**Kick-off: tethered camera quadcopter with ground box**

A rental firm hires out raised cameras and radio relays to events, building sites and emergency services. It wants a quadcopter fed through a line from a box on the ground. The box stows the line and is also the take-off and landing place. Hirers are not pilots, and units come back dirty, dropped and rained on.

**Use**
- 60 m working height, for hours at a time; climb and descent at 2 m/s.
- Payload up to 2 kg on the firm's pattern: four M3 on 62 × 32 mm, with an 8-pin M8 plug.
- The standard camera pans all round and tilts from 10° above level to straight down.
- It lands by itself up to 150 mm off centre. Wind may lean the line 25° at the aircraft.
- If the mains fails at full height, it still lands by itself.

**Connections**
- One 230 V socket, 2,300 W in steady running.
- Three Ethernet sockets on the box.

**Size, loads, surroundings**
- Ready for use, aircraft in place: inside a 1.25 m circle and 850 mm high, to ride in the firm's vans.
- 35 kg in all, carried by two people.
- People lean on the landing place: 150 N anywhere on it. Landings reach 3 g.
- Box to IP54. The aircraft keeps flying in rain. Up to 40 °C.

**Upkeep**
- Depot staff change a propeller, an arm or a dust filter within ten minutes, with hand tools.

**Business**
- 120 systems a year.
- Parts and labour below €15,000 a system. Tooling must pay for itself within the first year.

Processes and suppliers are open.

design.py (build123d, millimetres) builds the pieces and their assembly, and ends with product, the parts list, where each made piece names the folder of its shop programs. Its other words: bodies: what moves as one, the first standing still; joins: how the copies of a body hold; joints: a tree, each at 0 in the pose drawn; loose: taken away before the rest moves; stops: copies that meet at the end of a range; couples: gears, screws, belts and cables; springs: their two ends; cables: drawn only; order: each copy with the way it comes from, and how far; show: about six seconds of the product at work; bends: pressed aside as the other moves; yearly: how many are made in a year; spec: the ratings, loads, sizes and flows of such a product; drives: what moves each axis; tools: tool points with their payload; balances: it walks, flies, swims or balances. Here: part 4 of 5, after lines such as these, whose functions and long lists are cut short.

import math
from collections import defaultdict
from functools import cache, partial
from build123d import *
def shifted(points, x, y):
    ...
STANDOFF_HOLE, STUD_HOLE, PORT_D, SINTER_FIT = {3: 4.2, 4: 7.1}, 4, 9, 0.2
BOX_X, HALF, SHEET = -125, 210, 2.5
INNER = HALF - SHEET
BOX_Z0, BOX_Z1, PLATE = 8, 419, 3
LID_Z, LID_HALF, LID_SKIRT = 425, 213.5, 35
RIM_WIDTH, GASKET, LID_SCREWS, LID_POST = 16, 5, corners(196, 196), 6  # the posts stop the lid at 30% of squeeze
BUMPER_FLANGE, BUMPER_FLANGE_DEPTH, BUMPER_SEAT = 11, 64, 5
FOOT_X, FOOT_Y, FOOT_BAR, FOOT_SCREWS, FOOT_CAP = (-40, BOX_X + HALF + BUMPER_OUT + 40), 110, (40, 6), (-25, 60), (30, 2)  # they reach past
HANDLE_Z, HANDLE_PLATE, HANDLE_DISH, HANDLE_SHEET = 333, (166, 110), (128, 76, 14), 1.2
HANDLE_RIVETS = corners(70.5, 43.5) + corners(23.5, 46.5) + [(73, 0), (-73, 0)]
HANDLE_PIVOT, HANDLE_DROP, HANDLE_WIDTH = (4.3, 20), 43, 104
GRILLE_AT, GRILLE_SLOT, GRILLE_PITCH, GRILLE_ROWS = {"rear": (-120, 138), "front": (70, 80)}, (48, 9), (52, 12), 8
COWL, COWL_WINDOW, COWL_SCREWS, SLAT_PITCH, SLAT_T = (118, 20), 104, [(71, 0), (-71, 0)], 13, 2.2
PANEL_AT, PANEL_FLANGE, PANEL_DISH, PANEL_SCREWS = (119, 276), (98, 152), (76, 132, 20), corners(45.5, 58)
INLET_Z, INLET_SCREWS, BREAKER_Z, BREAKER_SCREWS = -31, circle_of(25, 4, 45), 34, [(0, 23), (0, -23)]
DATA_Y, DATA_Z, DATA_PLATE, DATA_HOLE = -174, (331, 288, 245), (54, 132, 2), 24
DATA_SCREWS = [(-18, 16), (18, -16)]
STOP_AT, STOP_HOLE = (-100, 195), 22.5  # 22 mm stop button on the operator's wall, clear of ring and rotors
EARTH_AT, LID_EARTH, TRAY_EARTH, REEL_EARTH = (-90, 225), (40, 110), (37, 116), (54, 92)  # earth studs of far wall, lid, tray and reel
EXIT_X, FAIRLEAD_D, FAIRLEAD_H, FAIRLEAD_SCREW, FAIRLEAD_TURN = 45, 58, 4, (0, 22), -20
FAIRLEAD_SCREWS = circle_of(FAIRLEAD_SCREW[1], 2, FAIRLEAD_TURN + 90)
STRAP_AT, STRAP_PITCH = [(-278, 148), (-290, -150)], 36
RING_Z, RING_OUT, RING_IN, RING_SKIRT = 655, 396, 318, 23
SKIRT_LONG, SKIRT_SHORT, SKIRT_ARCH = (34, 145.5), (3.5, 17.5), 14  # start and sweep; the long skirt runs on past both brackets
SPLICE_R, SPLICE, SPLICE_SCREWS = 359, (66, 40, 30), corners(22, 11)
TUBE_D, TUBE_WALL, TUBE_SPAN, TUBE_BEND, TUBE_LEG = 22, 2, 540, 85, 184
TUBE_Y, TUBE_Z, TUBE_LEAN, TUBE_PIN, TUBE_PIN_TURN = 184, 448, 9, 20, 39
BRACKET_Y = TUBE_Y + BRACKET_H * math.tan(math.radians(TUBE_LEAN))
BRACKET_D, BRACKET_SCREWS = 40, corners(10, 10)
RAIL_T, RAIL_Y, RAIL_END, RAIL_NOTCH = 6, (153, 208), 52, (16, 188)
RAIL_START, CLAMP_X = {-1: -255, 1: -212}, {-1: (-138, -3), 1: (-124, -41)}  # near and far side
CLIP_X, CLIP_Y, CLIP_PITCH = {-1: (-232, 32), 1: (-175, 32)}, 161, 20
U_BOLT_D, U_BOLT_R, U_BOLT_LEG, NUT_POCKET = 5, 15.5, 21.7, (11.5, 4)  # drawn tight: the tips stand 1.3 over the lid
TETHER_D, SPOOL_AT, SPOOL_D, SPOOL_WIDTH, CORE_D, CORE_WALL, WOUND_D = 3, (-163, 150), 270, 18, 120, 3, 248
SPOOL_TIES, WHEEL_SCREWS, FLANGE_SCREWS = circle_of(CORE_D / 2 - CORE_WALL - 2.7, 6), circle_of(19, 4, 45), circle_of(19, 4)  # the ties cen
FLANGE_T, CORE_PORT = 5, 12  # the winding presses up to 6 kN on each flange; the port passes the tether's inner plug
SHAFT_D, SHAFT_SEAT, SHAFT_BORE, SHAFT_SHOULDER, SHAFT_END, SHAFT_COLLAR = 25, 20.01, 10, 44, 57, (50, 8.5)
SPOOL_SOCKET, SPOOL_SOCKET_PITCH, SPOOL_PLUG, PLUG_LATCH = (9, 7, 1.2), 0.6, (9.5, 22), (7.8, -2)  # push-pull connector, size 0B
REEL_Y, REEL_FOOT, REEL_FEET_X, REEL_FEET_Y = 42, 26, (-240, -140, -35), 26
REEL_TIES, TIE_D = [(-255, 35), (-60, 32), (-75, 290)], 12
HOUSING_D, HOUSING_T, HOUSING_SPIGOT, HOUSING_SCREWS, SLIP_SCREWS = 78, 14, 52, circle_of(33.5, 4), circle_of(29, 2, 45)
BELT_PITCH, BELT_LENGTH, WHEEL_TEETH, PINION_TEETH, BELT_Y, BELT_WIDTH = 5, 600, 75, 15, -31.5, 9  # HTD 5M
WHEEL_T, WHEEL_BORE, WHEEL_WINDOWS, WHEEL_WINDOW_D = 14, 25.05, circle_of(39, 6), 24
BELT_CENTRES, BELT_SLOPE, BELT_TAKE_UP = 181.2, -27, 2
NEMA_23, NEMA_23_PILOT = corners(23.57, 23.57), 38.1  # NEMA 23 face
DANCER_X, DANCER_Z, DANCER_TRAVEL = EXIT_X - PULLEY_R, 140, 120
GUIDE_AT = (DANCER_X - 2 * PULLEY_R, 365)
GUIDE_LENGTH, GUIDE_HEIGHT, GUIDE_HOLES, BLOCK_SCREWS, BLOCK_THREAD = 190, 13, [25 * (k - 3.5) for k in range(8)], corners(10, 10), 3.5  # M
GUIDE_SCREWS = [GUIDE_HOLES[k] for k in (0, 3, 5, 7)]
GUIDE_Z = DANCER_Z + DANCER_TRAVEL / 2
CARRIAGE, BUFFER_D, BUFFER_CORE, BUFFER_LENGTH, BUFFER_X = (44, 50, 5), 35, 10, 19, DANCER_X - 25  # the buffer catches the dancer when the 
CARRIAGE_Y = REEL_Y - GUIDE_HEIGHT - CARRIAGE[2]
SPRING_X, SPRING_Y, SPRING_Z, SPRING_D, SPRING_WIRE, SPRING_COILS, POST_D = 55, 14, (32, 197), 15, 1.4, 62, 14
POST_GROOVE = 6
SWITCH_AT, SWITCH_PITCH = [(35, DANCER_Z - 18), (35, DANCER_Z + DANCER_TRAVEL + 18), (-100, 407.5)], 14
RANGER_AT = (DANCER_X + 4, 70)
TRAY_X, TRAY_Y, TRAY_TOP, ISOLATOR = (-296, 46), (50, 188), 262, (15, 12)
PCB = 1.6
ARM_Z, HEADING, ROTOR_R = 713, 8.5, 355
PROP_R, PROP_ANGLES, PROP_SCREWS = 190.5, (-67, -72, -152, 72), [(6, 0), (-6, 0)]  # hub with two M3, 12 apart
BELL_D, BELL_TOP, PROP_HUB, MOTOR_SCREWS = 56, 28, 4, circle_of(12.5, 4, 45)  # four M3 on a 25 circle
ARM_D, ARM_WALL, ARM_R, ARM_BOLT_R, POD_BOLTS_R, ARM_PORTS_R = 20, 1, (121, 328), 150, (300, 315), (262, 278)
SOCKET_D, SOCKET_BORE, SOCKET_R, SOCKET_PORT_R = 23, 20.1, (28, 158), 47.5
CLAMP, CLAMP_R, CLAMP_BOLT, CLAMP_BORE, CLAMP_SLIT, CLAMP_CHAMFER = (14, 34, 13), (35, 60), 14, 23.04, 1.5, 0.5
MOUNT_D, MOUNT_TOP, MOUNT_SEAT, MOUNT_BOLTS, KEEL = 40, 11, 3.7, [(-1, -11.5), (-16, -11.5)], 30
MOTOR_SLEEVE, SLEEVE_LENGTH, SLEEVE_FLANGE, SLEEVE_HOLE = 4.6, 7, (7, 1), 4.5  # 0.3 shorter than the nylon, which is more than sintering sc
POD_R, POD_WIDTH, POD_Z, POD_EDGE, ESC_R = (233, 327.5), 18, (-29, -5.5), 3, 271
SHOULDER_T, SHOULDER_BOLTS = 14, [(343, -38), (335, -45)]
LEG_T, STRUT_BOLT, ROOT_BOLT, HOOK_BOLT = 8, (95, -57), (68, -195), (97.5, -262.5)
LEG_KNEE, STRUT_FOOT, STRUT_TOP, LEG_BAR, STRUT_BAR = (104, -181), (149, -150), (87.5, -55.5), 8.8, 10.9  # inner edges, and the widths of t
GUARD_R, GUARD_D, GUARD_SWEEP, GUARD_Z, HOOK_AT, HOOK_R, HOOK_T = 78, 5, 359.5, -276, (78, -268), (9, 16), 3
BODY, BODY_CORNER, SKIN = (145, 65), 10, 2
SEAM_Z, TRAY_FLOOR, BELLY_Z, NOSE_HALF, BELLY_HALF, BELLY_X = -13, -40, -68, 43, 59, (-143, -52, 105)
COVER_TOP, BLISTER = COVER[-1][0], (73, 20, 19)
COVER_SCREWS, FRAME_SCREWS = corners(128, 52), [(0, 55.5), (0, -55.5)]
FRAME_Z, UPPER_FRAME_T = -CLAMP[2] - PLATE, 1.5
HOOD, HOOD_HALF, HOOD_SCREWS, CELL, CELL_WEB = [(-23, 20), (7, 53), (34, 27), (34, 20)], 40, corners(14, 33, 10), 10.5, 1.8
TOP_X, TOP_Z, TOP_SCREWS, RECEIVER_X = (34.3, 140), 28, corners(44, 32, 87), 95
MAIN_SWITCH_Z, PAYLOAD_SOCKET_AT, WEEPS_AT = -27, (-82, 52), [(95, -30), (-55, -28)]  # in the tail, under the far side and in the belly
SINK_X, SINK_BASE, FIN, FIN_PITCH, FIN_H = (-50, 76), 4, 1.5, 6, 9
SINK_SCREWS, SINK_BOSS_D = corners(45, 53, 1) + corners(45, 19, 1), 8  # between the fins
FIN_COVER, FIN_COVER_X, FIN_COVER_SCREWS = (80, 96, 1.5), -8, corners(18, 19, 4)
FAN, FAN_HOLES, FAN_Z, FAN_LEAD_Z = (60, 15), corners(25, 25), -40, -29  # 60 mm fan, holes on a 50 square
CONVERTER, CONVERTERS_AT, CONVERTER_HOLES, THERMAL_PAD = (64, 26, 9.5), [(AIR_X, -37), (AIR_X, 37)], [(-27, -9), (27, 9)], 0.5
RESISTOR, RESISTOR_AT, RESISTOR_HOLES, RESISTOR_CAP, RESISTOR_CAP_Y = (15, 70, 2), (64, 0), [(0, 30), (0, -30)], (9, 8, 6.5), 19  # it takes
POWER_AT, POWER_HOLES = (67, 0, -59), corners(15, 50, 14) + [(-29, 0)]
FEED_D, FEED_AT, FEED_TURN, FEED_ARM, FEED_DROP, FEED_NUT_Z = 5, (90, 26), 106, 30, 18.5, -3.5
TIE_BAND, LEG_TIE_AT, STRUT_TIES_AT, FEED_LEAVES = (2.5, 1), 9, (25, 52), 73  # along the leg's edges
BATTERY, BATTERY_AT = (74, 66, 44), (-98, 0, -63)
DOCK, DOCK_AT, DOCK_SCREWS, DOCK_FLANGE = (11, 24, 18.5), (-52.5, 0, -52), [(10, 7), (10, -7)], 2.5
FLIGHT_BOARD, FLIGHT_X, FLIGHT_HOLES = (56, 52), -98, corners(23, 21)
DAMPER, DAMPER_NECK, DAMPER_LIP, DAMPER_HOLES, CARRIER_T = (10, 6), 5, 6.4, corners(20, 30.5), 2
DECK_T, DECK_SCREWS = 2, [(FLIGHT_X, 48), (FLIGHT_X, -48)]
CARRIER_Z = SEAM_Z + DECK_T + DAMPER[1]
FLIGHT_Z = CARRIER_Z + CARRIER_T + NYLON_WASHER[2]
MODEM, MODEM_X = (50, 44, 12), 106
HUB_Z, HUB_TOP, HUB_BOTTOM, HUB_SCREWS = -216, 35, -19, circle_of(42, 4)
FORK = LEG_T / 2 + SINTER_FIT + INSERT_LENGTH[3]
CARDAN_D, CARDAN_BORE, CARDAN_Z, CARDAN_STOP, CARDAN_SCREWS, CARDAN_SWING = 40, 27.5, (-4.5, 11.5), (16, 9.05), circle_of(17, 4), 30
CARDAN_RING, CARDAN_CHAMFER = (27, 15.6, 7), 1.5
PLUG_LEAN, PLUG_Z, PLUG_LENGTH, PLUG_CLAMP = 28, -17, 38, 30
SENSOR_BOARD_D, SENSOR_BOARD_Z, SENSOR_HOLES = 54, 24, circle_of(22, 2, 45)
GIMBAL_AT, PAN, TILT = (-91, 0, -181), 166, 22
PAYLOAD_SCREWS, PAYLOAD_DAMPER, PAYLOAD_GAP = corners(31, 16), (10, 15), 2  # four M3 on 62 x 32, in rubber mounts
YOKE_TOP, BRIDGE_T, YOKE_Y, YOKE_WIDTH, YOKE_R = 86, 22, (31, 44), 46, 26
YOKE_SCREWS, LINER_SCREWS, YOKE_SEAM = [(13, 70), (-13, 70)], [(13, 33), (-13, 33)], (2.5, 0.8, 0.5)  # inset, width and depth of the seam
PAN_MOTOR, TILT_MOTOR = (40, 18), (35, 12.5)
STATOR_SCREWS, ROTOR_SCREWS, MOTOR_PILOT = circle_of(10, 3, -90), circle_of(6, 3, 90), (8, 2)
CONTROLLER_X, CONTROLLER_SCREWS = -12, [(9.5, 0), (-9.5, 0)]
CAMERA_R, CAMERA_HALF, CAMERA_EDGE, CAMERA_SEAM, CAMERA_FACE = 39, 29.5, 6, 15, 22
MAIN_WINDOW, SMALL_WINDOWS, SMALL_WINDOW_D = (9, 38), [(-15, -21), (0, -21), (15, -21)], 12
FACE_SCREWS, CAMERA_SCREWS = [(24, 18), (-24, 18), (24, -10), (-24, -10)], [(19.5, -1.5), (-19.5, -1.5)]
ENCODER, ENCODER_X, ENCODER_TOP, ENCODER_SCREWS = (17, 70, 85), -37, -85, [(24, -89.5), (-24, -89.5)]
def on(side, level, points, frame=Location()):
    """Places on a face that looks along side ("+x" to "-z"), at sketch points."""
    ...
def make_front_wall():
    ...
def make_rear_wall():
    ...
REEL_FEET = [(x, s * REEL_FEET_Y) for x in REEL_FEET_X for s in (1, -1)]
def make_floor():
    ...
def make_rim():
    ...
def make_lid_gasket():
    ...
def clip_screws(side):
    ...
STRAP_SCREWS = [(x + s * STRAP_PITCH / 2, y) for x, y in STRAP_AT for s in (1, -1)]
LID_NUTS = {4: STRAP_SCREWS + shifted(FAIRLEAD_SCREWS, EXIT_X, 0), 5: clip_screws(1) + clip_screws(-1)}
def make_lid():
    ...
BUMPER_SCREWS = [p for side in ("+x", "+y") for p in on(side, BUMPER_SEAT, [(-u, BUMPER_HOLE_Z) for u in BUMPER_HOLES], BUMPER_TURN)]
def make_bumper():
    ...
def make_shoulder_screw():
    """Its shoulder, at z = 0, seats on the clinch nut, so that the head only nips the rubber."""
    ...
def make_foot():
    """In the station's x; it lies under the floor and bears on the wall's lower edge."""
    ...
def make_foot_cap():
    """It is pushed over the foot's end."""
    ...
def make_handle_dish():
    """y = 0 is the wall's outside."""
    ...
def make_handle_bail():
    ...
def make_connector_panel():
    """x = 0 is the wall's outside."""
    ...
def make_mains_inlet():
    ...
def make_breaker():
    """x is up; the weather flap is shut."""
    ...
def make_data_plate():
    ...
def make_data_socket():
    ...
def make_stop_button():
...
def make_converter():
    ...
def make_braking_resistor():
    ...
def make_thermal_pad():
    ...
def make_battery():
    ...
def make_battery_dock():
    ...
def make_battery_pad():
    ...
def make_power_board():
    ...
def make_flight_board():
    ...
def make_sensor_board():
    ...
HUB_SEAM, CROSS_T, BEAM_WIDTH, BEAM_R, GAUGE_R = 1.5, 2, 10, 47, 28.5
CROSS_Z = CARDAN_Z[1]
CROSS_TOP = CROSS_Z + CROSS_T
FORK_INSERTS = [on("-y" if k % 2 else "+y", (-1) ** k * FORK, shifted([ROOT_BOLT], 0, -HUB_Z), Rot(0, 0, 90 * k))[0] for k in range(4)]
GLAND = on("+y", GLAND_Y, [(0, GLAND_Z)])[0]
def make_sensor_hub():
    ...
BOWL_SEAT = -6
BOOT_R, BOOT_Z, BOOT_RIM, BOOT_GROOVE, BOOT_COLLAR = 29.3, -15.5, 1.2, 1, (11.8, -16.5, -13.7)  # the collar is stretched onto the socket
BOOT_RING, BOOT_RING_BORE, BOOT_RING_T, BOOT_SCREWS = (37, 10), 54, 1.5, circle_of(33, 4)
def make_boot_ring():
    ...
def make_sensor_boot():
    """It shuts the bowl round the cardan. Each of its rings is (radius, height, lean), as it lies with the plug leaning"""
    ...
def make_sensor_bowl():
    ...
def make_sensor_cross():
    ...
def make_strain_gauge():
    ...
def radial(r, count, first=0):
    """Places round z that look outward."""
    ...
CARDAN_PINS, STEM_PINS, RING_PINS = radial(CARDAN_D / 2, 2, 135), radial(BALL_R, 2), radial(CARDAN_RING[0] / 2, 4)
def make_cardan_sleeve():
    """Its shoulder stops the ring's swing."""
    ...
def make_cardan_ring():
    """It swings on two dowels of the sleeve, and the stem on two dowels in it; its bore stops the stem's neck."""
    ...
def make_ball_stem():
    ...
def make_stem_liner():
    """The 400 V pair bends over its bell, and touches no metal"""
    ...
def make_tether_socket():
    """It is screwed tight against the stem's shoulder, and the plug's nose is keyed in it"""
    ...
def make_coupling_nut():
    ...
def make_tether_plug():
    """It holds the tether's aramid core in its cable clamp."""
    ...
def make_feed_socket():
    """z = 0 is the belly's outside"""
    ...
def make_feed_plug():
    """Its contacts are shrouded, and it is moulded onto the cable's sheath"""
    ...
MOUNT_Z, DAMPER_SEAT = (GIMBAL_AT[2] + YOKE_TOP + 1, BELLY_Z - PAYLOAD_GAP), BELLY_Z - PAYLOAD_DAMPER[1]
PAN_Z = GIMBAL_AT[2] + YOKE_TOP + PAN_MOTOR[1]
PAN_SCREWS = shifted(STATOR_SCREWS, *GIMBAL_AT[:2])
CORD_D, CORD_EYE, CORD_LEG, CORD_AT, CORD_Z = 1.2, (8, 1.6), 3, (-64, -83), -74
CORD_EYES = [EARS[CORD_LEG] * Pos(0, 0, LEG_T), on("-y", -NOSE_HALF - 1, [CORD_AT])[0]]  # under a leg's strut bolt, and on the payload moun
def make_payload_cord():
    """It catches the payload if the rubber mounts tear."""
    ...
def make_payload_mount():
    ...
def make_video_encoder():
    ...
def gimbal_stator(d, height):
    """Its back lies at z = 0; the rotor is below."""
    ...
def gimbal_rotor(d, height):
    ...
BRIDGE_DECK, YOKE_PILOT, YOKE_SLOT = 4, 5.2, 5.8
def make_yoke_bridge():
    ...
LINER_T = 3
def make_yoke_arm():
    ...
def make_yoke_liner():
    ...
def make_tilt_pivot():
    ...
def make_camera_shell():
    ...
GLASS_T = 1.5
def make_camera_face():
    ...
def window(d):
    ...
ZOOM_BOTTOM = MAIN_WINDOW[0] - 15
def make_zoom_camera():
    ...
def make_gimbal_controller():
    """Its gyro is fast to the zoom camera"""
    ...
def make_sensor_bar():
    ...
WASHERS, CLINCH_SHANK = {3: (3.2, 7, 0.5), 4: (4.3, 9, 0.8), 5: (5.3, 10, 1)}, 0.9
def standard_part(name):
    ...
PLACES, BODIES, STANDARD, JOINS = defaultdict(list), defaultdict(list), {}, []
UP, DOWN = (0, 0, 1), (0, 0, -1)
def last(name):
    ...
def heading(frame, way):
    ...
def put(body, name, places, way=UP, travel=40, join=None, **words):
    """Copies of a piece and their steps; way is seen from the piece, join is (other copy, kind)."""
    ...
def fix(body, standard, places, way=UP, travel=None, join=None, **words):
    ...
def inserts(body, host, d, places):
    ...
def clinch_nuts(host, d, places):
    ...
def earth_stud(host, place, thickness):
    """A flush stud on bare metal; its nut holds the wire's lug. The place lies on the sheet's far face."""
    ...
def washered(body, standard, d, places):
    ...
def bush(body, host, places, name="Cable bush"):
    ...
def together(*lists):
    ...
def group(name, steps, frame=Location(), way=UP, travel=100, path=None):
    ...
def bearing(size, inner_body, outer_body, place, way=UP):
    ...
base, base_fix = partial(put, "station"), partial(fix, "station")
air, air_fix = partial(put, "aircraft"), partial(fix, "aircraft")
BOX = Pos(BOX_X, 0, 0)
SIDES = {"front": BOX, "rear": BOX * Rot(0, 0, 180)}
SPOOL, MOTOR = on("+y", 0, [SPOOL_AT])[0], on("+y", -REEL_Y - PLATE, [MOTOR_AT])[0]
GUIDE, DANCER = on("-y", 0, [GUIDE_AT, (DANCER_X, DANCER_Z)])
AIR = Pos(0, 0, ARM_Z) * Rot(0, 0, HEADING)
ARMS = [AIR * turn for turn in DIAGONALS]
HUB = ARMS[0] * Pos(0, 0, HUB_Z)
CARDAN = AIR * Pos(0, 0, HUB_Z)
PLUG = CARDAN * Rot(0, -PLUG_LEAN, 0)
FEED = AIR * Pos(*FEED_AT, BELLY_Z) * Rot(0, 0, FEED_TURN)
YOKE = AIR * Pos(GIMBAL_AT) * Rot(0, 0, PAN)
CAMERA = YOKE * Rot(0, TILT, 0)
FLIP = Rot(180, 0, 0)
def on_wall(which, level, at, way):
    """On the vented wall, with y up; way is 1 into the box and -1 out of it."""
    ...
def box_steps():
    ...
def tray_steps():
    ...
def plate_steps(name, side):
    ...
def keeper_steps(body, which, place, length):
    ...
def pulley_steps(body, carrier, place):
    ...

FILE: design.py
def spool_steps():
    turn, turn_fix, half = partial(put, "spool"), partial(fix, "spool"), SPOOL_WIDTH / 2
    steps = turn("Spool shaft", SPOOL) + turn("Spool flange", SPOOL * Pos(0, 0, COLLAR_Z[1]), travel=75) + turn_fix("ISO7380 M4x12", on("+z", -half, FLANGE_SCREWS, SPOOL))
    steps += turn("Spool socket", SPOOL * SHAFT_PORT, travel=15)
    steps += turn("Spool core", SPOOL, travel=90) + bush("spool", "Spool core", on("-y", CORE_WALL + 0.5 - CORE_D / 2, [(0, 0)], SPOOL), "Core bush") + turn("Spool flange", SPOOL * Pos(0, 0, half), travel=55)
    steps += turn_fix("ISO7380 M5x35", on("-z", -half - FLANGE_T, SPOOL_TIES, SPOOL)) + turn_fix("ISO4032 M5", on("+z", half + FLANGE_T, SPOOL_TIES, SPOOL))
    steps += turn("Belt wheel", SPOOL * Pos(0, 0, COLLAR_Z[0] - WHEEL_T), DOWN) + turn_fix("ISO7380 M4x20", on("-z", COLLAR_Z[0] - WHEEL_T, WHEEL_SCREWS, SPOOL))
    steps += turn("Spool plug", SPOOL * SHAFT_PORT * Pos(0, 0, SPOOL_SOCKET[2]), travel=130, join=("Spool socket-1", "snap"))
    steps += turn("Wound tether", SPOOL, join=("Spool core-1", "linked"), in_place="wound")  # eight turns always stay on, and take the pull
    for end in (SPOOL * Pos(0, 0, SHAFT_SHOULDER), SPOOL * FLIP * Pos(0, 0, DRIVE_SHOULDER)):
        steps += bearing("6004", "spool", "station", end)
        JOINS.append([last("Bearing 6004 inner"), "Spool shaft-1", "press"])
    return steps


def dancer_steps():
    ride, ride_fix = partial(put, "dancer"), partial(fix, "dancer")
    rail_place, carriage = on("-y", REEL_Y, [(DANCER_X, GUIDE_Z)])[0], DANCER * Pos(0, 0, -CARRIAGE_Y)
    steps = together(base("Guide rail", rail_place), ride("Guide block", DANCER * Pos(0, 0, -REEL_Y)))
    steps += base_fix("ISO4762 M3x8", on("+z", 3.5, [(0, y) for y in GUIDE_SCREWS], rail_place))
    for buffer in on("-y", REEL_Y, BUFFERS_AT):
        steps += together(base("Buffer", buffer), base("Buffer core", buffer)) + base_fix("ISO7380 M4x25", buffer * Pos(0, 0, BUFFER_LENGTH))
    rider = ride("Carriage", carriage) + ride("Dancer axle", DANCER) + ride_fix("ISO10642 M5x12", on("-z", -CARRIAGE[2], [(0, 0)], carriage))
    rider += ride("Carriage post", on("-y", SPRING_Y, [(SPRING_X, SPRING_Z[1])])) + ride_fix("ISO7380 M3x10", on("-z", -CARRIAGE[2], [CARRIAGE_POST], carriage))
    rider += keeper_steps("dancer", "dancer", DANCER, CARRIAGE_Y) + ride_fix("ISO10642 M3x10", on("-z", -CARRIAGE[2], KEEPER_SCREWS["dancer"], carriage))
    steps += group("carriage", rider, DANCER, travel=40) + ride_fix("ISO7380 M3x8", on("+z", 0, BLOCK_SCREWS, carriage)) + pulley_steps("dancer pulley", "dancer", DANCER)
    steps += base("Anchor post", on("-y", SPRING_Y, [(SPRING_X, SPRING_Z[0])])) + base_fix("ISO7380 M3x8", on("+y", REEL_Y + PLATE, [(SPRING_X, SPRING_Z[0])]))
    return steps + base("Dancer spring", Pos(SPRING_X, SPRING_Y, SPRING_Z[0] + POST_GROOVE / 2), (1, 0, 0))


def reel_steps():
    pinion = MOTOR * Pos(0, 0, BELT_Y + REEL_Y + PLATE)
    steps = plate_steps("Drive plate", -1) + together(base("Reel motor", MOTOR, DOWN), put("reel motor", "Reel motor shaft", MOTOR))
    steps += base_fix("ISO7380 M4x10", on("+z", PLATE, NEMA_23, MOTOR)) + put("reel motor", "Belt pinion", pinion) + fix("reel motor", "ISO4026 M4x5", on("-y", -8.5, [(0, 10.3)], pinion))
    steps += base("Tie bar", on("+y", 0, REEL_TIES)) + base_fix("ISO7380 M5x12", on("-y", -REEL_Y - PLATE, REEL_TIES))
    steps += base("Wave spring", SPOOL * Pos(0, 0, -REEL_Y - PLATE - HOUSING_SEAT))
    steps += base("Belt", SPOOL * Pos(0, 0, BELT_Y) * Rot(0, 0, -BELT_SLOPE), in_place="threaded") + group("spool", spool_steps(), SPOOL, travel=110)
    side = plate_steps("Rail plate", 1) + clinch_nuts("Rail plate", 4, on("+y", REEL_Y + PLATE, BUFFERS_AT)) + earth_stud("Rail plate", on("+y", REEL_Y, [REEL_EARTH])[0], PLATE)
    side += base("Proximity switch", on("-y", REEL_Y, SWITCH_AT[:2])) + base("Lid switch", on("-y", REEL_Y, SWITCH_AT[2:])) + base("Range sensor", on("-y", REEL_Y, [RANGER_AT]))
    side += base_fix("ISO7380 M3x8", on("+y", REEL_Y + PLATE, SENSOR_SCREWS)) + dancer_steps()
    side += base("Guide axle", GUIDE) + base_fix("ISO7380 M5x12", on("+y", REEL_Y + PLATE, [GUIDE_AT])) + keeper_steps("station", "guide", GUIDE, REEL_Y)
    side += base_fix("ISO7380 M3x8", on("-z", -REEL_Y - PLATE, KEEPER_SCREWS["guide"], GUIDE)) + pulley_steps("guide pulley", "station", GUIDE)
    steps += group("rail side", side, SPOOL, travel=80) + base_fix("ISO7380 M5x12", on("+y", REEL_Y + PLATE, REEL_TIES))
    slip = SPOOL * Pos(0, 0, REEL_Y + PLATE + HOUSING_T)
    steps += together(base("Slip ring", slip), put("spool", "Slip ring rotor", slip)) + base_fix("ISO7380 M3x8", on("+z", 2.5, SLIP_SCREWS, slip))
    steps += fix("spool", "ISO7380 M4x10", SPOOL * DOG)  # its head seats on the shaft
    return group("reel", steps, travel=420) + base_fix("ISO7380 M5x10", on("-z", BOX_Z0, REEL_FEET))


def fitting_steps():
    # The flanges of handles, panel and data plate are bedded in polyurethane sealant
    steps = []
    for which, side in SIDES.items():
        handle = side * Pos(0, -HALF, HANDLE_Z)
        steps += together(base("Handle dish", handle, (0, -1, 0), join=(f"{which.title()} wall-1", "glue")), put(f"{which} handle", "Handle bail", handle * Pos(0, *HANDLE_PIVOT)))
        steps += base_fix(f"RIVET 3x{SHEET + HANDLE_SHEET:g}", on("-y", -HANDLE_SHEET, HANDLE_RIVETS, handle))
        cowl = on_wall(which, HALF, GRILLE_AT[which], -1)
        steps += group(f"{which} cowl", base("Filter cowl", cowl) + base("Air filter", cowl, DOWN), cowl, travel=40) + base("Thumb screw", on("+z", COWL_EAR, COWL_SCREWS, cowl))
    dish, floor = BOX * Pos(-HALF, *PANEL_AT), PANEL_DISH[2] - PLATE
    steps += group("connector panel", base("Connector panel", dish, join=("Front wall-1", "glue")) + base("Mains inlet", on("-x", floor, [(0, INLET_Z)], dish)) + base("Breaker", on("-x", floor, [(0, BREAKER_Z)], dish), travel=60)
                   + base_fix("ISO7380 M3x8", on("+x", PANEL_DISH[2], shifted(INLET_SCREWS, 0, INLET_Z) + shifted(BREAKER_SCREWS, 0, BREAKER_Z), dish)), dish, (-1, 0, 0), 70)
    steps += base_fix("ISO7380 M3x8", on("-x", -SKIN, PANEL_SCREWS, dish))
    data = [BOX * Plane((-HALF, DATA_Y, z), x_dir=(0, -1, 0), z_dir=(-1, 0, 0)).location for z in DATA_Z]
    steps += base("Data plate", data[1], join=("Front wall-1", "glue")) + base("Data socket", [p * Pos(0, 0, DATA_PLATE[2]) for p in data])
    steps += base_fix("ISO7380 M3x10", [q for p in data for q in on("+z", DATA_PLATE[2] + 2, DATA_SCREWS, p)])
    return steps + base("Stop button", on("-x", -HALF, [STOP_AT], BOX), travel=50) + base("Stop button nut", on("+x", -INNER, [STOP_AT], BOX), travel=45)


def fairlead_steps():
    eye = Pos(EXIT_X, 0, LID_Z) * Rot(0, 0, FAIRLEAD_TURN)

    def half(place):
        return base("Fairlead", place) + base_fix("ISO2338 3x8", place * FAIRLEAD_PIN * Pos(0, 0, -FAIRLEAD_PIN_DEPTH), join=(last("Fairlead"), "press"))

    steps = half(eye) + base("Tether wiper", eye * Pos(0, 0, WIPER_Z), (0, -1, 0), 15) + group("fairlead half", half(eye * Rot(0, 0, 180)), eye, (0, -1, 0), 20)
    return steps + base_fix("ORING {}x{}".format(*O_RING), eye * Pos(0, 0, -O_RING_GROOVE / 2), DOWN, 25)


def lid_steps():
    lid = base("Lid", BOX * Pos(0, 0, LID_Z)) + earth_stud("Lid", on("-z", LID_Z, [LID_EARTH])[0], SHEET)
    for d, points in LID_NUTS.items():
        lid += clinch_nuts("Lid", d, on("-z", LID_Z - SHEET, points))
    lid += base("Strap loop", on("+z", LID_Z, STRAP_AT)) + base_fix("ISO7380 M4x8", on("+z", LID_Z + 2, STRAP_SCREWS))
    steps = base("Lid gasket", BOX * Pos(0, 0, BOX_Z1)) + group("lid", lid, travel=50) + base_fix("ISO7380 M4x8", on("+z", LID_Z, LID_SCREWS, BOX))
    # The tether's plug is led up through the lid's hole, and O-ring and fairlead go round the line above it
    steps += group("fairlead", fairlead_steps(), travel=40) + base("Thumb screw", on("+z", LID_Z + FAIRLEAD_H, shifted(FAIRLEAD_SCREWS, EXIT_X, 0)))
    for z, way_up in ((LID_Z, Location()), (BOX_Z0, FLIP)):
        for k in range(4):
            place = BOX * Rot(0, 0, 90 * k) * Pos(HALF, HALF, z) * Rot(0, 0, 45) * way_up
            steps += base("Bumper", place, (1, 0, 0), 70) + base("Shoulder screw", [place * p * Pos(0, 0, CLINCH_SHANK - SHEET - BUMPER_SEAT) for p in BUMPER_SCREWS], travel=25)
    for s in (1, -1):
        foot = Pos(0, s * FOOT_Y, BOX_Z0 - FOOT_BAR[1])
        steps += base("Foot", foot, DOWN) + base_fix("ISO10642 M5x12", on("-z", 0, [(x, 0) for x in FOOT_SCREWS], foot))
        steps += base("Foot cap", foot, (1, 0, 0), join=(last("Foot"), "glue"))
    return steps


def ring_steps():
    steps, rail_top = [], LID_Z + RAIL_T
    for side, name in ((-1, "Near rail"), (1, "Far rail")):
        half = Rot(0, 0, 90 + 90 * side)
        tube = half * Pos(0, -TUBE_Y, TUBE_Z) * Rot(TUBE_LEAN, 0, 0)
        stand = base("Support tube", tube)
        for x in CLAMP_X[side]:
            clamp = Pos(x, side * TUBE_Y, TUBE_Z)
            stand += base("Tube cushion", clamp, join=(last("Support tube"), "clamp"), along=last("Support tube"))
            stand += group(f"U-bolt {len(PLACES['U-bolt']) + 1}", base("U-bolt", clamp) + base_fix("ISO4035 M5", on("+z", rail_top - TUBE_Z, [(0, U_BOLT_R), (0, -U_BOLT_R)], clamp), DOWN), travel=50)
        # The nuts under the rail draw the U-bolts down on their cushions; those above it then lock them
        stand += base(name, Pos(0, 0, LID_Z), DOWN) + base_fix("ISO4035 M5", on("-z", LID_Z + NUT_POCKET[1], u_bolt_holes(side)))
        for end, piece in ((1, "Right bracket"), (-1, "Left bracket")):
            bracket = half * Pos(end * TUBE_SPAN / 2, -BRACKET_Y, RING_Z - PLATE)
            stand += group(f"{name} {piece}".lower(), base(piece, bracket) + inserts("station", piece, 3, on("+z", 0, BRACKET_SCREWS, bracket))
                           + inserts("station", piece, 4, [bracket * bracket_pin(end) * Pos(0, 0, PLUG_R - 0.5)]), tube, travel=50)
        stand += base_fix("ISO7380 M4x10", [tube * p * Pos(0, 0, TUBE_D / 2) for p in TUBE_PINS])
        steps += group(f"{name} stand".lower(), stand, travel=40) + base("Tie-down", [Pos(x, side * CLIP_Y, rail_top) * half for x in CLIP_X[side]], (0, 1, 0))
        steps += base_fix("ISO7380 M5x16", on("+z", rail_top + 1.5, clip_screws(side)))
    halves = [Rot(0, 0, a) * Pos(0, 0, RING_Z) for a in (0, 180)]
    for k, half in enumerate(halves):
        welded = base("Ring half", half)
        for piece, (start, _) in (("Long skirt", SKIRT_LONG), ("Short skirt", SKIRT_SHORT)):  # stitch welded from outside
            welded += base(piece, half * Pos(0, 0, -PLATE) * Rot(0, 0, start), DOWN, join=(last("Ring half"), "weld"))
        steps += group(f"ring half {k + 1}", welded, travel=40)
    for k, half in enumerate(halves):
        splice = half * Pos(SPLICE_R, 0, -PLATE)
        steps += group(f"splice {k + 1}", base("Ring splice", splice) + inserts("station", "Ring splice", 3, on("+z", 0, SPLICE_SCREWS, splice)), splice, (1, 0, 0), 80)
    return steps + base_fix("ISO10642 M3x8", [p for half in halves for p in on("+z", 0, RING_SCREWS, half)])


def gimbal_steps():
    cam, cam_fix, yoke, yoke_fix = partial(put, "camera"), partial(fix, "camera"), partial(put, "yoke"), partial(fix, "yoke")
    inside, sideways = YOKE_Y[1] - SKIN, Rot(-90, 0, 0) * Rot(0, 0, 180)
    glass = CAMERA_FACE - GLASS_T - 0.5
    face = cam("Camera face", CAMERA) + cam("Main window", on("+x", glass, [(0, MAIN_WINDOW[0])], CAMERA), join=("Camera face-1", "glue"))
    for name, ports in (("Thermal window", SMALL_WINDOWS[:1]), ("Small window", SMALL_WINDOWS[1:])):
        face += cam(name, on("+x", glass, ports, CAMERA), join=("Camera face-1", "glue"))
    face += cam("Zoom camera", CAMERA * Pos(CAMERA_SEAM, 0, 0), (-1, 0, 0)) + cam_fix("TAPPING 2.2x6.5", on("-x", CAMERA_SEAM - 1, CAMERA_SCREWS, CAMERA))
    controller = CAMERA * Pos(CONTROLLER_X, 0, ZOOM_BOTTOM) * FLIP
    face += cam("Gimbal controller", controller) + cam_fix("ISO4762 M2x6", on("+z", 2, CONTROLLER_SCREWS, controller))
    face += cam("Sensor bar", CAMERA * Pos(CAMERA_SEAM, 0, 0), (-1, 0, 0), join=("Camera face-1", "glue"))
    drum = cam("Camera shell", CAMERA) + together(yoke("Tilt stator", YOKE * Pos(0, inside, 0) * sideways), cam("Tilt rotor", CAMERA * Pos(0, inside, 0) * sideways))
    drum += cam_fix("ISO7380 M2.5x6", on("-y", CAMERA_HALF - SKIN, ROTOR_SCREWS, CAMERA)) + bearing("6800", "yoke", "camera", on("+y", -CAMERA_HALF, [(0, 0)], CAMERA)[0], DOWN)
    JOINS.append(["Bearing 6800 outer-1", "Camera shell-1", "glue"])
    drum += group("camera face", face, CAMERA, (1, 0, 0), 60) + cam_fix("TAPPING 2.2x9.5", on("+x", CAMERA_FACE - 2, FACE_SCREWS, CAMERA))
    pan = YOKE_TOP + PAN_MOTOR[1]
    steps = yoke("Yoke bridge", YOKE) + together(air("Pan stator", AIR * Pos(*GIMBAL_AT[:2], PAN_Z)), yoke("Pan rotor", YOKE * Pos(0, 0, pan)))
    steps += yoke_fix("ISO7380 M2.5x8", on("-z", YOKE_TOP - BRIDGE_DECK, ROTOR_SCREWS, YOKE))
    steps += group("payload mount", air("Payload mount", AIR) + inserts("aircraft", "Payload mount", 3, on("+x", ENCODER_X, ENCODER_SCREWS, AIR) + [AIR * CORD_EYES[1]]), travel=40)
    steps += air_fix("ISO7380 M2.5x8", on("+z", PAN_Z + 4, PAN_SCREWS, AIR))
    for name, side in (("drive arm", YOKE), ("idle arm", YOKE * Rot(0, 0, 180))):
        arm = yoke("Yoke arm", side) + yoke("Yoke liner", on("-y", YOKE_Y[0] + LINER_T, [(0, 0)], side)) + yoke_fix("ISO4762 M2x10", on("+y", inside, LINER_SCREWS, side))
        axis_screws = partial(yoke_fix, "ISO7380 M2.5x6", on("+y", YOKE_Y[1], STATOR_SCREWS, side))
        if name == "idle arm":
            arm += yoke("Tilt pivot", side * Pos(0, inside, 0) * sideways, DOWN) + axis_screws()
        steps += group(name, arm, side, (0, 1, 0), 30) + yoke_fix("TAPPING 2.2x16", on("+y", inside, YOKE_SCREWS, side))
        if name == "drive arm":
            steps += group("camera drum", drum, YOKE, (0, -1, 0), 90) + axis_screws()
    encoder = AIR * Pos(ENCODER_X, 0, 0)
    steps += air("Video encoder", encoder, (1, 0, 0)) + air_fix("ISO7380 M3x8", on("+x", 4, ENCODER_SCREWS, encoder), travel=25)
    steps = group("gimbal", steps, way=DOWN, travel=40)
    for x, y in PAYLOAD_AT:
        steps += air_fix("ISO7380 M3x10", on("-z", DAMPER_SEAT - 4, [(x, y)], AIR), path=[(0, 0, -45), heading(AIR, (x - GIMBAL_AT[0], 5 * y, 0))])
    return steps + air("Payload plug", on("-z", TRAY_FLOOR - 3, [PAYLOAD_SOCKET_AT], AIR), travel=12)


def frame_steps():
    modem = AIR * Pos(MODEM_X, 0, SEAM_Z)
    steps = air("Lower frame", AIR * Pos(0, 0, FRAME_Z))
    for k, arm in enumerate(ARMS):
        socket = air("Arm socket", arm)
        for r in CLAMP_R[::-1]:
            socket += air("Arm clamp", arm * Pos(r, 0, 0), (-1, 0, 0), 50, (last("Arm socket"), "clamp"))
        socket += air_fix("ISO2338 3x6", arm * Pos(CLAMP_R[0], 0, CLAMP[2] - 6), join=(last("Arm socket"), "press"))
        socket += bush("aircraft", "Arm socket", arm * Pos(SOCKET_PORT_R, 0, -SOCKET_D / 2)) + air("Arm receptacle", arm, (1, 0, 0), 70, (last("Arm socket"), "glue"))
        socket += air("Left arm seal" if k % 2 else "Right arm seal", arm, (1, 0, 0), 100, (last("Arm socket"), "press"))
        steps += group(f"socket {k + 1}", socket, travel=30)
    steps += air("Upper frame", AIR * Pos(0, 0, CLAMP[2])) + air_fix("ISO7380 M3x35", on("+z", CLAMP[2] + UPPER_FRAME_T, CLAMP_BOLTS, AIR)) + air_fix("ISO10511 M3", on("-z", FRAME_Z, CLAMP_BOLTS, AIR))
    return steps + air("Air modem", modem) + air_fix("ISO7380 M3x8", on("-z", -PLATE, MODEM_SCREWS, modem))


def deck_steps():
    flight = AIR * Pos(FLIGHT_X, 0, FLIGHT_Z)
    steps = air("Flight deck", AIR * Pos(0, 0, SEAM_Z)) + air("Damper", on("+z", SEAM_Z + DECK_T, DAMPERS_AT, AIR), travel=15, join=("Flight deck-1", "snap"))
    steps += air("Flight carrier", AIR * Pos(FLIGHT_X, 0, CARRIER_Z), travel=15) + air_fix("NYLON M3", on("+z", CARRIER_Z + CARRIER_T, FLIGHT_HOLES, AIR * Pos(FLIGHT_X, 0, 0)))
    JOINS.extend(["Flight carrier-1", f"Damper-{k + 1}", "snap"] for k in range(len(DAMPERS_AT)))
    steps += air("Flight board", flight) + washered("aircraft", "ISO7380 M3x5", 3, on("+z", PCB, FLIGHT_HOLES, flight))
    steps += air("Battery pad", AIR * Pos(BATTERY_AT[0], 0, SEAM_Z) * FLIP, join=("Flight deck-1", "glue"))
    return group("flight deck", steps, travel=45) + air_fix("ISO7380 M3x10", on("+z", SEAM_Z + DECK_T, DECK_SCREWS, AIR))


def cover_steps():
    steps = air("Cover", AIR) + inserts("aircraft", "Cover", 3, on("-z", SEAM_Z, COVER_SCREWS, AIR))
    steps += air("Service socket", AIR * SERVICE * Pos(0, 0, 6)) + air_fix("ISO4035 M8x0.75", AIR * SERVICE * Pos(0, 0, 3) * FLIP, travel=8)
    steps += air("Satellite receiver", AIR * Pos(RECEIVER_X, 0, COVER_TOP), join=("Cover-1", "glue"))
    for name, screws in (("Intake hood", HOOD_SCREWS), ("Top housing", TOP_SCREWS)):
        steps += group(name.lower(), air(name, AIR) + inserts("aircraft", name, 3, on("-z", COVER_TOP, screws, AIR)), travel=40) + air_fix("ISO7380 M3x6", on("-z", COVER_IN, screws, AIR))
    return steps


def cooling_steps():
    sink, fan_top, fin_tips = AIR * Pos(0, 0, BELLY_Z), AIR * Pos(0, 0, FAN_TOP), -SINK_BASE - FIN_H
    steps = air("Heat sink", sink) + air("Fin cover", sink * Pos(0, 0, fin_tips - FIN_COVER[2]), DOWN) + air_fix("ISO7380 M3x14", on("-z", fin_tips - FIN_COVER[2], FIN_COVER_SCREWS, sink))
    steps += air("Thermal pad", on("+z", 0, CONVERTERS_AT, sink)) + air("Converter", on("+z", THERMAL_PAD, CONVERTERS_AT, sink))
    steps += air_fix("ISO7380 M3x10", on("+z", THERMAL_PAD + CONVERTER_FOOT, CONVERTER_SCREWS, sink))
    steps += air("Braking resistor", on("+z", 0, [RESISTOR_AT], sink)) + air_fix("ISO7380 M3x6", on("+z", RESISTOR[2], RESISTOR_SCREWS, sink))  # on heat paste
    steps = air("Sink gasket", sink * Pos(0, 0, GASKET_GAP), DOWN) + group("heat sink", steps, way=DOWN, travel=40) + air_fix("ISO7380 M3x8", on("+z", SINK_IN, SINK_SCREWS, AIR))
    steps += air("Body fan", AIR * Pos(0, 0, FAN_Z)) + air("Fan gasket", fan_top) + air("Fan collar", fan_top)
    return steps + air_fix("TAPPING 2.9x25", on("+z", GASKET_GAP + SKIN, FAN_HOLES, fan_top))


def body_steps():
    steps = air("Lower shell", AIR) + inserts("aircraft", "Lower shell", 3, on("+z", FRAME_Z, FRAME_SCREWS + DECK_SCREWS, AIR) + [AIR * ear for ear in EARS]) + cooling_steps()
    steps += air("Feed socket", FEED, DOWN, 20) + air_fix("ISO4035 M12x1.5", on("+z", BELLY_IN, [FEED_AT], AIR))
    switch = on("+x", BODY[0] - SKIN, [(0, MAIN_SWITCH_Z)], AIR)[0]
    steps += air("Main switch", switch, path=[heading(AIR, (-28, 0, 0)), (0, 0, 30)]) + air_fix("ISO4035 M12x0.75", switch * Pos(0, 0, SKIN), travel=25)
    steps += air("Payload socket", on("-z", TRAY_FLOOR, [PAYLOAD_SOCKET_AT], AIR), travel=12) + air_fix("ISO4035 M8x0.75", on("+z", TRAY_FLOOR + SKIN, [PAYLOAD_SOCKET_AT], AIR), travel=30)
    steps += air("Payload damper", on("+z", DAMPER_SEAT, PAYLOAD_AT, AIR), DOWN) + air_fix("ISO7380 M3x6", on("+z", BELLY_IN, PAYLOAD_AT, AIR)) + gimbal_steps()
    steps += air("Power board", AIR * Pos(POWER_AT), travel=60) + air_fix("TAPPING 2.9x6.5", on("+z", POWER_AT[2] + PCB, POWER_SCREWS, AIR))
    steps += air("Battery dock", AIR * Pos(DOCK_AT), travel=60) + air_fix("TAPPING 2.9x9.5", on("+z", DOCK_AT[2] + DOCK_FLANGE, DOCK_POSTS, AIR), travel=50)
    # Every lead is plugged into the power board before the frame is let down; those of the cover go to the flight board, above the frame
    steps += air("Shell gasket", AIR * Pos(0, 0, SEAL_Z)) + group("frame", frame_steps(), travel=40) + air_fix("ISO7380 M3x8", on("+z", SEAM_Z, FRAME_SCREWS, AIR))
    return steps + air("Battery", AIR * Pos(BATTERY_AT), travel=90) + deck_steps()


def rotor_place(k):
    return ARMS[k] * Pos(ROTOR_R, 0, MOUNT_TOP) * Rot(0, 0, PROP_ANGLES[k])


def arm_steps(k):
    arm, mount = ARMS[k], ARMS[k] * Pos(ROTOR_R, 0, 0)
    motor = mount * Pos(0, 0, MOUNT_TOP)
    flange = MOUNT_TOP - SLEEVE_LENGTH
    steps = air("Motor mount", mount) + air("Motor sleeve", on("+z", flange, MOTOR_SCREWS, mount), DOWN, 35, (last("Motor mount"), "press"))
    steps += together(air("Motor base", motor), air("Motor winding", motor), put(f"rotor {k + 1}", "Motor bell", rotor_place(k)))
    steps += air_fix("ISO4762 M3x12", on("-z", flange - SLEEVE_FLANGE[1], MOTOR_SCREWS, mount), travel=35)
    steps += air("Arm", arm, (-1, 0, 0), 50) + bush("aircraft", "Arm", [arm * Pos(r, 0, -ARM_D / 2) for r in ARM_PORTS_R]) + air("Arm plug", arm, (-1, 0, 0), 30, (last("Arm"), "glue"))
    cooler = air("Controller cooler", arm) + air("Speed controller", arm * Pos(ESC_R, 0, ESC_Z), join=(last("Controller cooler"), "glue"))  # heat-conducting epoxy
    pod = air("Controller pod", arm) + inserts("aircraft", "Controller pod", 3, on("+z", POD_BOSS_Z, POD_SCREWS, arm))
    pod += group(f"cooler {k + 1}", cooler, way=DOWN, travel=30) + air_fix("TAPPING 2.2x6.5", on("-z", POD_Z[0], POD_SCREWS, arm))
    steps += group(f"pod {k + 1}", pod, way=DOWN, travel=30) + air_fix("ISO7380 M3x25", on("+z", ARM_D / 2, POD_SCREWS, arm))
    steps = group(f"arm {k + 1}", steps, arm, (1, 0, 0), 55)
    steps += air_fix("ISO7380 M4x30", on("+z", SOCKET_D / 2, [(ARM_BOLT_R, 0)], arm)) + air("Knurled nut", on("-z", -SOCKET_D / 2, [(ARM_BOLT_R, 0)], arm), travel=15)
    leg = air("Leg", arm * Rot(90, 0, 0)) + air("Leg shoulder", arm) + cross_bolts(arm, SHOULDER_BOLTS, SHOULDER_T / 2, -SHOULDER_T / 2, 20)
    steps += group(f"leg {k + 1}", leg, arm, path=[(0, 0, -9.3), (30, 0, -30), (0, 0, -40)]) + cross_bolts(mount, MOUNT_BOLTS, -KEEL / 2, KEEL / 2, 35)
    if k != CORD_LEG:
        return steps + air_fix("ISO7380 M3x12", AIR * EARS[k] * Pos(0, 0, LEG_T))
    to_leg, to_mount = (AIR * eye * Pos(0, 0, CORD_EYE[1]) for eye in CORD_EYES)
    return steps + air("Payload cord", AIR, (0, -1, 0)) + air_fix("ISO7380 M3x14", to_leg) + air_fix("ISO7380 M3x6", to_mount)


def cross_bolts(frame, points, head, nut, length):
    sides = ("+y", "-y") if head > nut else ("-y", "+y")
    return air_fix(f"ISO7380 M3x{length}", on(sides[0], head, points, frame)) + air_fix("ISO10511 M3", on(sides[1], nut, points, frame))

def cardan_steps():
    hang, hang_fix = partial(put, "tether plug"), partial(fix, "tether plug")
    steps = hang("Ball stem", PLUG) + hang("Stem liner", PLUG, travel=25, join=("Ball stem-1", "press")) + put("cardan", "Cardan ring", PLUG, travel=20)
    steps += hang_fix("ISO2338 3x10", [PLUG * pin for pin in radial(CARDAN_RING[0] / 2 - 10.3, 2)], join=("Ball stem-1", "press"))
    steps += air("Cardan sleeve", HUB, travel=25) + air_fix("ISO2338 3x12", [HUB * pin * Pos(0, 0, -12) for pin in CARDAN_PINS], join=("Cardan sleeve-1", "press"))
    return steps + hang("Tether socket", PLUG, DOWN, 15)


def hub_steps():
    board = HUB * Pos(0, 0, SENSOR_BOARD_Z) * Rot(0, 0, 90) * FLIP
    cross = cardan_steps() + air("Sensor cross", HUB * Pos(0, 0, CROSS_Z)) + air_fix("ISO7380 M3x8", on("+z", CROSS_TOP, CARDAN_SCREWS, HUB))
    cross += air("Strain gauge", [HUB * Rot(0, 0, 90 * k) * Pos(GAUGE_R, 0, CROSS_TOP) for k in range(4)], join=("Sensor cross-1", "glue"))
    steps = air("Sensor hub", HUB) + inserts("aircraft", "Sensor hub", 3, on("-z", CROSS_TOP, HUB_SCREWS, HUB) + [HUB * fork for fork in FORK_INSERTS])
    steps += air_fix("ISO4035 M12x1.5", HUB * GLAND * Pos(0, 0, -SKIN) * FLIP * Rot(0, 0, 30), path=[(0, 0, -60)]) + air_fix("GLAND M12", HUB * GLAND)
    steps += air("Sensor board", board) + air_fix("TAPPING 2.9x9.5", on("+z", PCB, SENSOR_HOLES, board)) + group("sensor cross", cross, way=DOWN, travel=40)
    # The socket's back is potted, the gauges lie under silicone, and the bowl's seam is bedded in sealant
    steps += air("Sensor bowl", HUB, DOWN) + air_fix("ISO7380 M3x25", on("-z", BOWL_SEAT, HUB_SCREWS, HUB), travel=45)
    steps += air("Sensor boot", CARDAN, path=[heading(PLUG, (0, 0, -25))]) + air("Boot ring", HUB * Pos(0, 0, BOOT_Z), DOWN) + air_fix("TAPPING 2.2x6.5", on("-z", BOOT_Z - BOOT_RING_T, BOOT_SCREWS, HUB))
    steps = group("sensor hub", steps, way=DOWN, travel=100)
    guard = air("Guard ring", ARMS[0] * Pos(0, 0, GUARD_Z) * Rot(0, 0, 45))
    for k, arm in enumerate(ARMS):
        steps += air_fix("ISO7380 M3x16", HUB * FORK_INSERTS[k] * FLIP * Pos(0, 0, 2 * FORK))
        guard += air("Guard hook", on("-y", LEG_T / 2 + HOOK_T, [(0, 0)], arm), join=("Guard ring-1", "weld"), path=[(0, 0, -7), heading(arm, (-24, 0, 13))])
    steps += group("guard", guard, way=DOWN, travel=50)
    steps += together(air("Feed plug", FEED * Pos(0, 0, FEED_NUT_Z), DOWN, 10), air("Feed nut", FEED * Pos(0, 0, FEED_NUT_Z)))
    for name, places in (("Leg tie", [on_edge(LEG_KNEE, STRUT_FOOT, LEG_TIE_AT)]), ("Strut tie", [on_edge(STRUT_FOOT, STRUT_TOP, along) for along in STRUT_TIES_AT])):
        steps += air(name, [ARMS[1] * place for place in places], join=("Leg-2", "tie"), in_place="tied")
    return steps + [step for arm in ARMS for step in cross_bolts(arm, [HOOK_BOLT], LEG_T / 2 + HOOK_T, -LEG_T / 2, 16)]


def aircraft_steps():
    steps = body_steps() + [step for k in range(4) for step in arm_steps(k)] + hub_steps()
    steps += group("cover", cover_steps(), travel=60) + air_fix("ISO7380 M3x12", on("-z", POST_SEAT, COVER_SCREWS, AIR), travel=40)
    for k in range(4):
        hub, body = rotor_place(k) * Pos(0, 0, BELL_TOP), f"rotor {k + 1}"
        steps += put(body, "Propeller CCW" if k % 2 else "Propeller CW", hub) + put(body, "Propeller washer", hub * Pos(0, 0, PROP_HUB))
        steps += fix(body, "ISO7380 M3x10", on("+z", PROP_HUB + 2, PROP_SCREWS, hub))
    plug = PLUG * Pos(0, 0, PLUG_Z)
    # Some line is drawn from the box, and its plug is coupled before the aircraft is seated
    steps += together(put("tether plug", "Tether plug", plug, DOWN, 70), put("tether plug", "Coupling nut", plug))
    return group("aircraft", steps, travel=260)


# Screws without a lock nut are set with threadlocker, which also seals those in the box's skin
ORDER = box_steps() + tray_steps() + reel_steps() + fitting_steps() + lid_steps() + ring_steps() + aircraft_steps()


def copies(name, shape=None):
    shape = shape or standard_part(STANDARD[name])
    return [place * shape for place in PLACES[name]]


if __name__ == "__main__":
    assembly = Compound(children=[
        *copies("Floor", make_floor()),  # Floor
        *copies("Front wall", make_front_wall()),  # Front wall
        *copies("Rear wall", make_rear_wall()),  # Rear wall
        *copies("Rim", make_rim()),  # Rim
        *copies("Louvre shroud", make_louvre_shroud()),  # Louvre shroud
        *copies("Shroud gasket", make_shroud_gasket()),  # Shroud gasket
        *copies("Louvre mat", make_louvre_mat()),  # Louvre mat
        *copies("Filter cowl", make_filter_cowl()),  # Filter cowl
        *copies("Air filter", make_air_filter()),  # Air filter
        *copies("Box fan", make_box_fan()),  # Box fan
        *copies("Supply tray", make_supply_tray()),  # Supply tray
        *copies("Isolator", rubber_mount(*ISOLATOR, 4)),  # Isolator
        *copies("High-voltage supply", make_high_voltage_supply()),  # High-voltage supply
        *copies("Heat probe", make_heat_probe()),  # Heat probe
        *copies("Low-voltage supply", wall_unit("Low-voltage supply")),  # Low-voltage supply
        *copies("Mains filter", wall_unit("Mains filter")),  # Mains filter
        *copies("Ground modem", wall_unit("Ground modem")),  # Ground modem
        *copies("Contactor", wall_unit("Contactor")),  # Contactor
        *copies("Reel board", make_reel_board()),  # Reel board
        *copies("Box battery", make_box_battery()),  # Box battery
        *copies("Drive plate", make_drive_plate()),  # Drive plate
        *copies("Bearing housing", make_bearing_housing()),  # Bearing housing
        *copies("Reel motor", make_reel_motor()),  # Reel motor
        *copies("Reel motor shaft", make_reel_motor_shaft()),  # Reel motor shaft
        *copies("Belt pinion", make_belt_pinion()),  # Belt pinion
        *copies("Tie bar", make_tie_bar()),  # Tie bar
        *copies("Belt", make_belt()),  # Belt
        *copies("Spool shaft", make_spool_shaft()),  # Spool shaft
        *copies("Spool flange", make_spool_flange()),  # Spool flange
        *copies("Belt wheel", make_belt_wheel()),  # Belt wheel
        *copies("Cable bush", cable_bush(PORT_D)),  # Cable bush
        *copies("Core bush", cable_bush(CORE_PORT)),  # Core bush
        *copies("Spool socket", make_spool_socket()),  # Spool socket
        *copies("Spool plug", make_spool_plug()),  # Spool plug
        *copies("Wave spring", make_wave_spring()),  # Wave spring
        *copies("Spool core", make_spool_core()),  # Spool core
        *copies("Wound tether", make_wound_tether()),  # Wound tether
        *copies("Bearing 6004 inner", bearing_ring("6004", False)),  # Bearing 6004 inner
        *copies("Bearing 6004 outer", bearing_ring("6004", True)),  # Bearing 6004 outer
        *copies("Rail plate", make_rail_plate()),  # Rail plate
        *copies("Proximity switch", make_proximity_switch()),  # Proximity switch
        *copies("Lid switch", make_lid_switch()),  # Lid switch
        *copies("Range sensor", make_range_sensor()),  # Range sensor
        *copies("Guide rail", make_guide_rail()),  # Guide rail
        *copies("Guide block", make_guide_block()),  # Guide block
        *copies("Carriage", make_carriage()),  # Carriage
        *copies("Dancer axle", make_dancer_axle()),  # Dancer axle
        *copies("Carriage post", make_carriage_post()),  # Carriage post
        *copies("Dancer keeper", make_dancer_keeper()),  # Dancer keeper
        *copies("Pulley", make_pulley()),  # Pulley
        *copies("Bearing 608 inner", bearing_ring("608", False)),  # Bearing 608 inner
        *copies("Bearing 608 outer", bearing_ring("608", True)),  # Bearing 608 outer
        *copies("Circlip", make_circlip()),  # Circlip
        *copies("Buffer", make_buffer()),  # Buffer
        *copies("Buffer core", make_buffer_core()),  # Buffer core
        *copies("Anchor post", make_anchor_post()),  # Anchor post
        *copies("Dancer spring", make_dancer_spring()),  # Dancer spring
        *copies("Guide axle", make_guide_axle()),  # Guide axle
        *copies("Guide keeper", make_guide_keeper()),  # Guide keeper
        *copies("Slip ring", make_slip_ring()),  # Slip ring
        *copies("Slip ring rotor", make_slip_ring_rotor()),  # Slip ring rotor
        *copies("Handle dish", make_handle_dish()),  # Handle dish
        *copies("Handle bail", make_handle_bail()),  # Handle bail
        *copies("Connector panel", make_connector_panel()),  # Connector panel
        *copies("Mains inlet", make_mains_inlet()),  # Mains inlet
        *copies("Breaker", make_breaker()),  # Breaker
        *copies("Data plate", make_data_plate()),  # Data plate
        *copies("Data socket", make_data_socket()),  # Data socket
        *copies("Stop button", make_stop_button()),  # Stop button
        *copies("Stop button nut", make_stop_button_nut()),  # Stop button nut
        *copies("Lid", make_lid()),  # Lid
        *copies("Fairlead", make_fairlead()),  # Fairlead
        *copies("Tether wiper", make_tether_wiper()),  # Tether wiper
        *copies("Thumb screw", make_thumb_screw()),  # Thumb screw
        *copies("Strap loop", make_strap_loop()),  # Strap loop
        *copies("Lid gasket", make_lid_gasket()),  # Lid gasket
        *copies("Bumper", make_bumper()),  # Bumper
        *copies("Shoulder screw", make_shoulder_screw()),  # Shoulder screw
        *copies("Foot", make_foot()),  # Foot
        *copies("Foot cap", make_foot_cap()),  # Foot cap
        *copies("Support tube", make_support_tube()),  # Support tube
        *copies("Tube cushion", make_tube_cushion()),  # Tube cushion
        *copies("U-bolt", make_u_bolt()),  # U-bolt
        *copies("Near rail", make_near_rail()),  # Near rail
        *copies("Right bracket", make_right_bracket()),  # Right bracket
        *copies("Left bracket", make_left_bracket()),  # Left bracket
        *copies("Tie-down", make_tie_down()),  # Tie-down
        *copies("Far rail", make_far_rail()),  # Far rail
        *copies("Ring half", make_ring_half()),  # Ring half
        *copies("Long skirt", make_long_skirt()),  # Long skirt
        *copies("Short skirt", make_short_skirt()),  # Short skirt
        *copies("Ring splice", make_ring_splice()),  # Ring splice
        *copies("Lower shell", make_lower_shell()),  # Lower shell
        *copies("Sink gasket", make_sink_gasket()),  # Sink gasket
        *copies("Heat sink", make_heat_sink()),  # Heat sink
        *copies("Fin cover", make_fin_cover()),  # Fin cover
        *copies("Thermal pad", make_thermal_pad()),  # Thermal pad
        *copies("Converter", make_converter()),  # Converter
        *copies("Braking resistor", make_braking_resistor()),  # Braking resistor
        *copies("Body fan", make_body_fan()),  # Body fan
        *copies("Fan gasket", make_fan_gasket()),  # Fan gasket
        *copies("Fan collar", make_fan_collar()),  # Fan collar
        *copies("Main switch", make_main_switch()),  # Main switch
        *copies("Payload socket", make_payload_socket()),  # Payload socket
        *copies("Payload damper", rubber_mount(*PAYLOAD_DAMPER, 3)),  # Payload damper
        *copies("Camera face", make_camera_face()),  # Camera face
        *copies("Main window", window(MAIN_WINDOW[1])),  # Main window
        *copies("Thermal window", window(SMALL_WINDOW_D)),  # Thermal window
        *copies("Small window", window(SMALL_WINDOW_D)),  # Small window
        *copies("Zoom camera", make_zoom_camera()),  # Zoom camera
        *copies("Gimbal controller", make_gimbal_controller()),  # Gimbal controller
        *copies("Sensor bar", make_sensor_bar()),  # Sensor bar
        *copies("Camera shell", make_camera_shell()),  # Camera shell
        *copies("Tilt stator", gimbal_stator(*TILT_MOTOR)),  # Tilt stator
        *copies("Tilt rotor", gimbal_rotor(*TILT_MOTOR)),  # Tilt rotor
        *copies("Bearing 6800 inner", bearing_ring("6800", False)),  # Bearing 6800 inner
        *copies("Bearing 6800 outer", bearing_ring("6800", True)),  # Bearing 6800 outer
        *copies("Yoke bridge", make_yoke_bridge()),  # Yoke bridge
        *copies("Pan stator", gimbal_stator(*PAN_MOTOR)),  # Pan stator
        *copies("Pan rotor", gimbal_rotor(*PAN_MOTOR)),  # Pan rotor
        *copies("Payload mount", make_payload_mount()),  # Payload mount
        *copies("Yoke arm", make_yoke_arm()),  # Yoke arm
        *copies("Yoke liner", make_yoke_liner()),  # Yoke liner
        *copies("Tilt pivot", make_tilt_pivot()),  # Tilt pivot
        *copies("Video encoder", make_video_encoder()),  # Video encoder
        *copies("Payload plug", make_payload_plug()),  # Payload plug
        *copies("Power board", make_power_board()),  # Power board
        *copies("Shell gasket", make_shell_gasket()),  # Shell gasket
        *copies("Lower frame", make_lower_frame()),  # Lower frame
        *copies("Arm socket", make_arm_socket()),  # Arm socket
        *copies("Arm clamp", make_arm_clamp()),  # Arm clamp
        *copies("Arm receptacle", make_arm_receptacle()),  # Arm receptacle
        *copies("Right arm seal", make_right_arm_seal()),  # Right arm seal
        *copies("Left arm seal", make_left_arm_seal()),  # Left arm seal
        *copies("Upper frame", make_upper_frame()),  # Upper frame
        *copies("Air modem", make_air_modem()),  # Air modem
        *copies("Battery", make_battery()),  # Battery
        *copies("Battery dock", make_battery_dock()),  # Battery dock
        *copies("Flight deck", make_flight_deck()),  # Flight deck
        *copies("Damper", make_damper()),  # Damper
        *copies("Flight carrier", make_flight_carrier()),  # Flight carrier
        *copies("Flight board", make_flight_board()),  # Flight board
        *copies("Battery pad", make_battery_pad()),  # Battery pad
        *copies("Cover", make_cover()),  # Cover
        *copies("Service socket", make_service_socket()),  # Service socket
        *copies("Satellite receiver", make_receiver()),  # Satellite receiver
        *copies("Intake hood", make_intake_hood()),  # Intake hood
        *copies("Top housing", make_top_housing()),  # Top housing
        *copies("Motor mount", make_motor_mount()),  # Motor mount
        *copies("Motor base", make_motor_base()),  # Motor base
        *copies("Motor winding", make_motor_winding()),  # Motor winding
        *copies("Motor bell", make_motor_bell()),  # Motor bell
        *copies("Motor sleeve", make_motor_sleeve()),  # Motor sleeve
        *copies("Arm", make_arm()),  # Arm
        *copies("Arm plug", make_arm_plug()),  # Arm plug
        *copies("Controller pod", make_esc_pod()),  # Controller pod
        *copies("Controller cooler", make_controller_cooler()),  # Controller cooler
        *copies("Speed controller", make_speed_controller()),  # Speed controller
        *copies("Knurled nut", make_knurled_nut()),  # Knurled nut
        *copies("Leg", make_leg()),  # Leg
        *copies("Leg shoulder", make_leg_shoulder()),  # Leg shoulder
        *copies("Payload cord", make_payload_cord()),  # Payload cord
        *copies("Ball stem", make_ball_stem()),  # Ball stem
        *copies("Stem liner", make_stem_liner()),  # Stem liner
        *copies("Cardan ring", make_cardan_ring()),  # Cardan ring
        *copies("Cardan sleeve", make_cardan_sleeve()),  # Cardan sleeve
        *copies("Tether socket", make_tether_socket()),  # Tether socket
        *copies("Sensor cross", make_sensor_cross()),  # Sensor cross
        *copies("Strain gauge", make_strain_gauge()),  # Strain gauge
        *copies("Sensor hub", make_sensor_hub()),  # Sensor hub
        *copies("Sensor board", make_sensor_board()),  # Sensor board
        *copies("Sensor bowl", make_sensor_bowl()),  # Sensor bowl
        *copies("Tether plug", make_tether_plug()),  # Tether plug
        *copies("Coupling nut", make_coupling_nut()),  # Coupling nut
        *copies("Sensor boot", make_sensor_boot()),  # Sensor boot
        *copies("Boot ring", make_boot_ring()),  # Boot ring
        *copies("Feed socket", make_feed_socket()),  # Feed socket
        *copies("Feed plug", make_feed_plug()),  # Feed plug
        *copies("Feed nut", make_coupling_nut()),  # Feed nut
        *copies("Leg tie", cable_tie(LEG_BAR)),  # Leg tie
        *copies("Strut tie", cable_tie(STRUT_BAR)),  # Strut tie
        *copies("Guard ring", make_guard_ring()),  # Guard ring
        *copies("Guard hook", make_guard_hook()),  # Guard hook
        *copies("Propeller CW", propeller(-1)),  # Propeller CW
        *copies("Propeller washer", make_propeller_washer()),  # Propeller washer
        *copies("Propeller CCW", propeller(1)),  # Propeller CCW
        *copies("Button screw M2.5x6"),  # Button screw M2.5x6
        *copies("Button screw M2.5x8"),  # Button screw M2.5x8
        *copies("Button screw M3x10"),  # Button screw M3x10
        *copies("Button screw M3x12"),  # Button screw M3x12
        *copies("Button screw M3x14"),  # Button screw M3x14
        *copies("Button screw M3x16"),  # Button screw M3x16
        *copies("Button screw M3x20"),  # Button screw M3x20
        *copies("Button screw M3x25"),  # Button screw M3x25
        *copies("Button screw M3x35"),  # Button screw M3x35
        *copies("Button screw M3x5"),  # Button screw M3x5
        *copies("Button screw M3x6"),  # Button screw M3x6
        *copies("Button screw M3x8"),  # Button screw M3x8
        *copies("Button screw M4x10"),  # Button screw M4x10
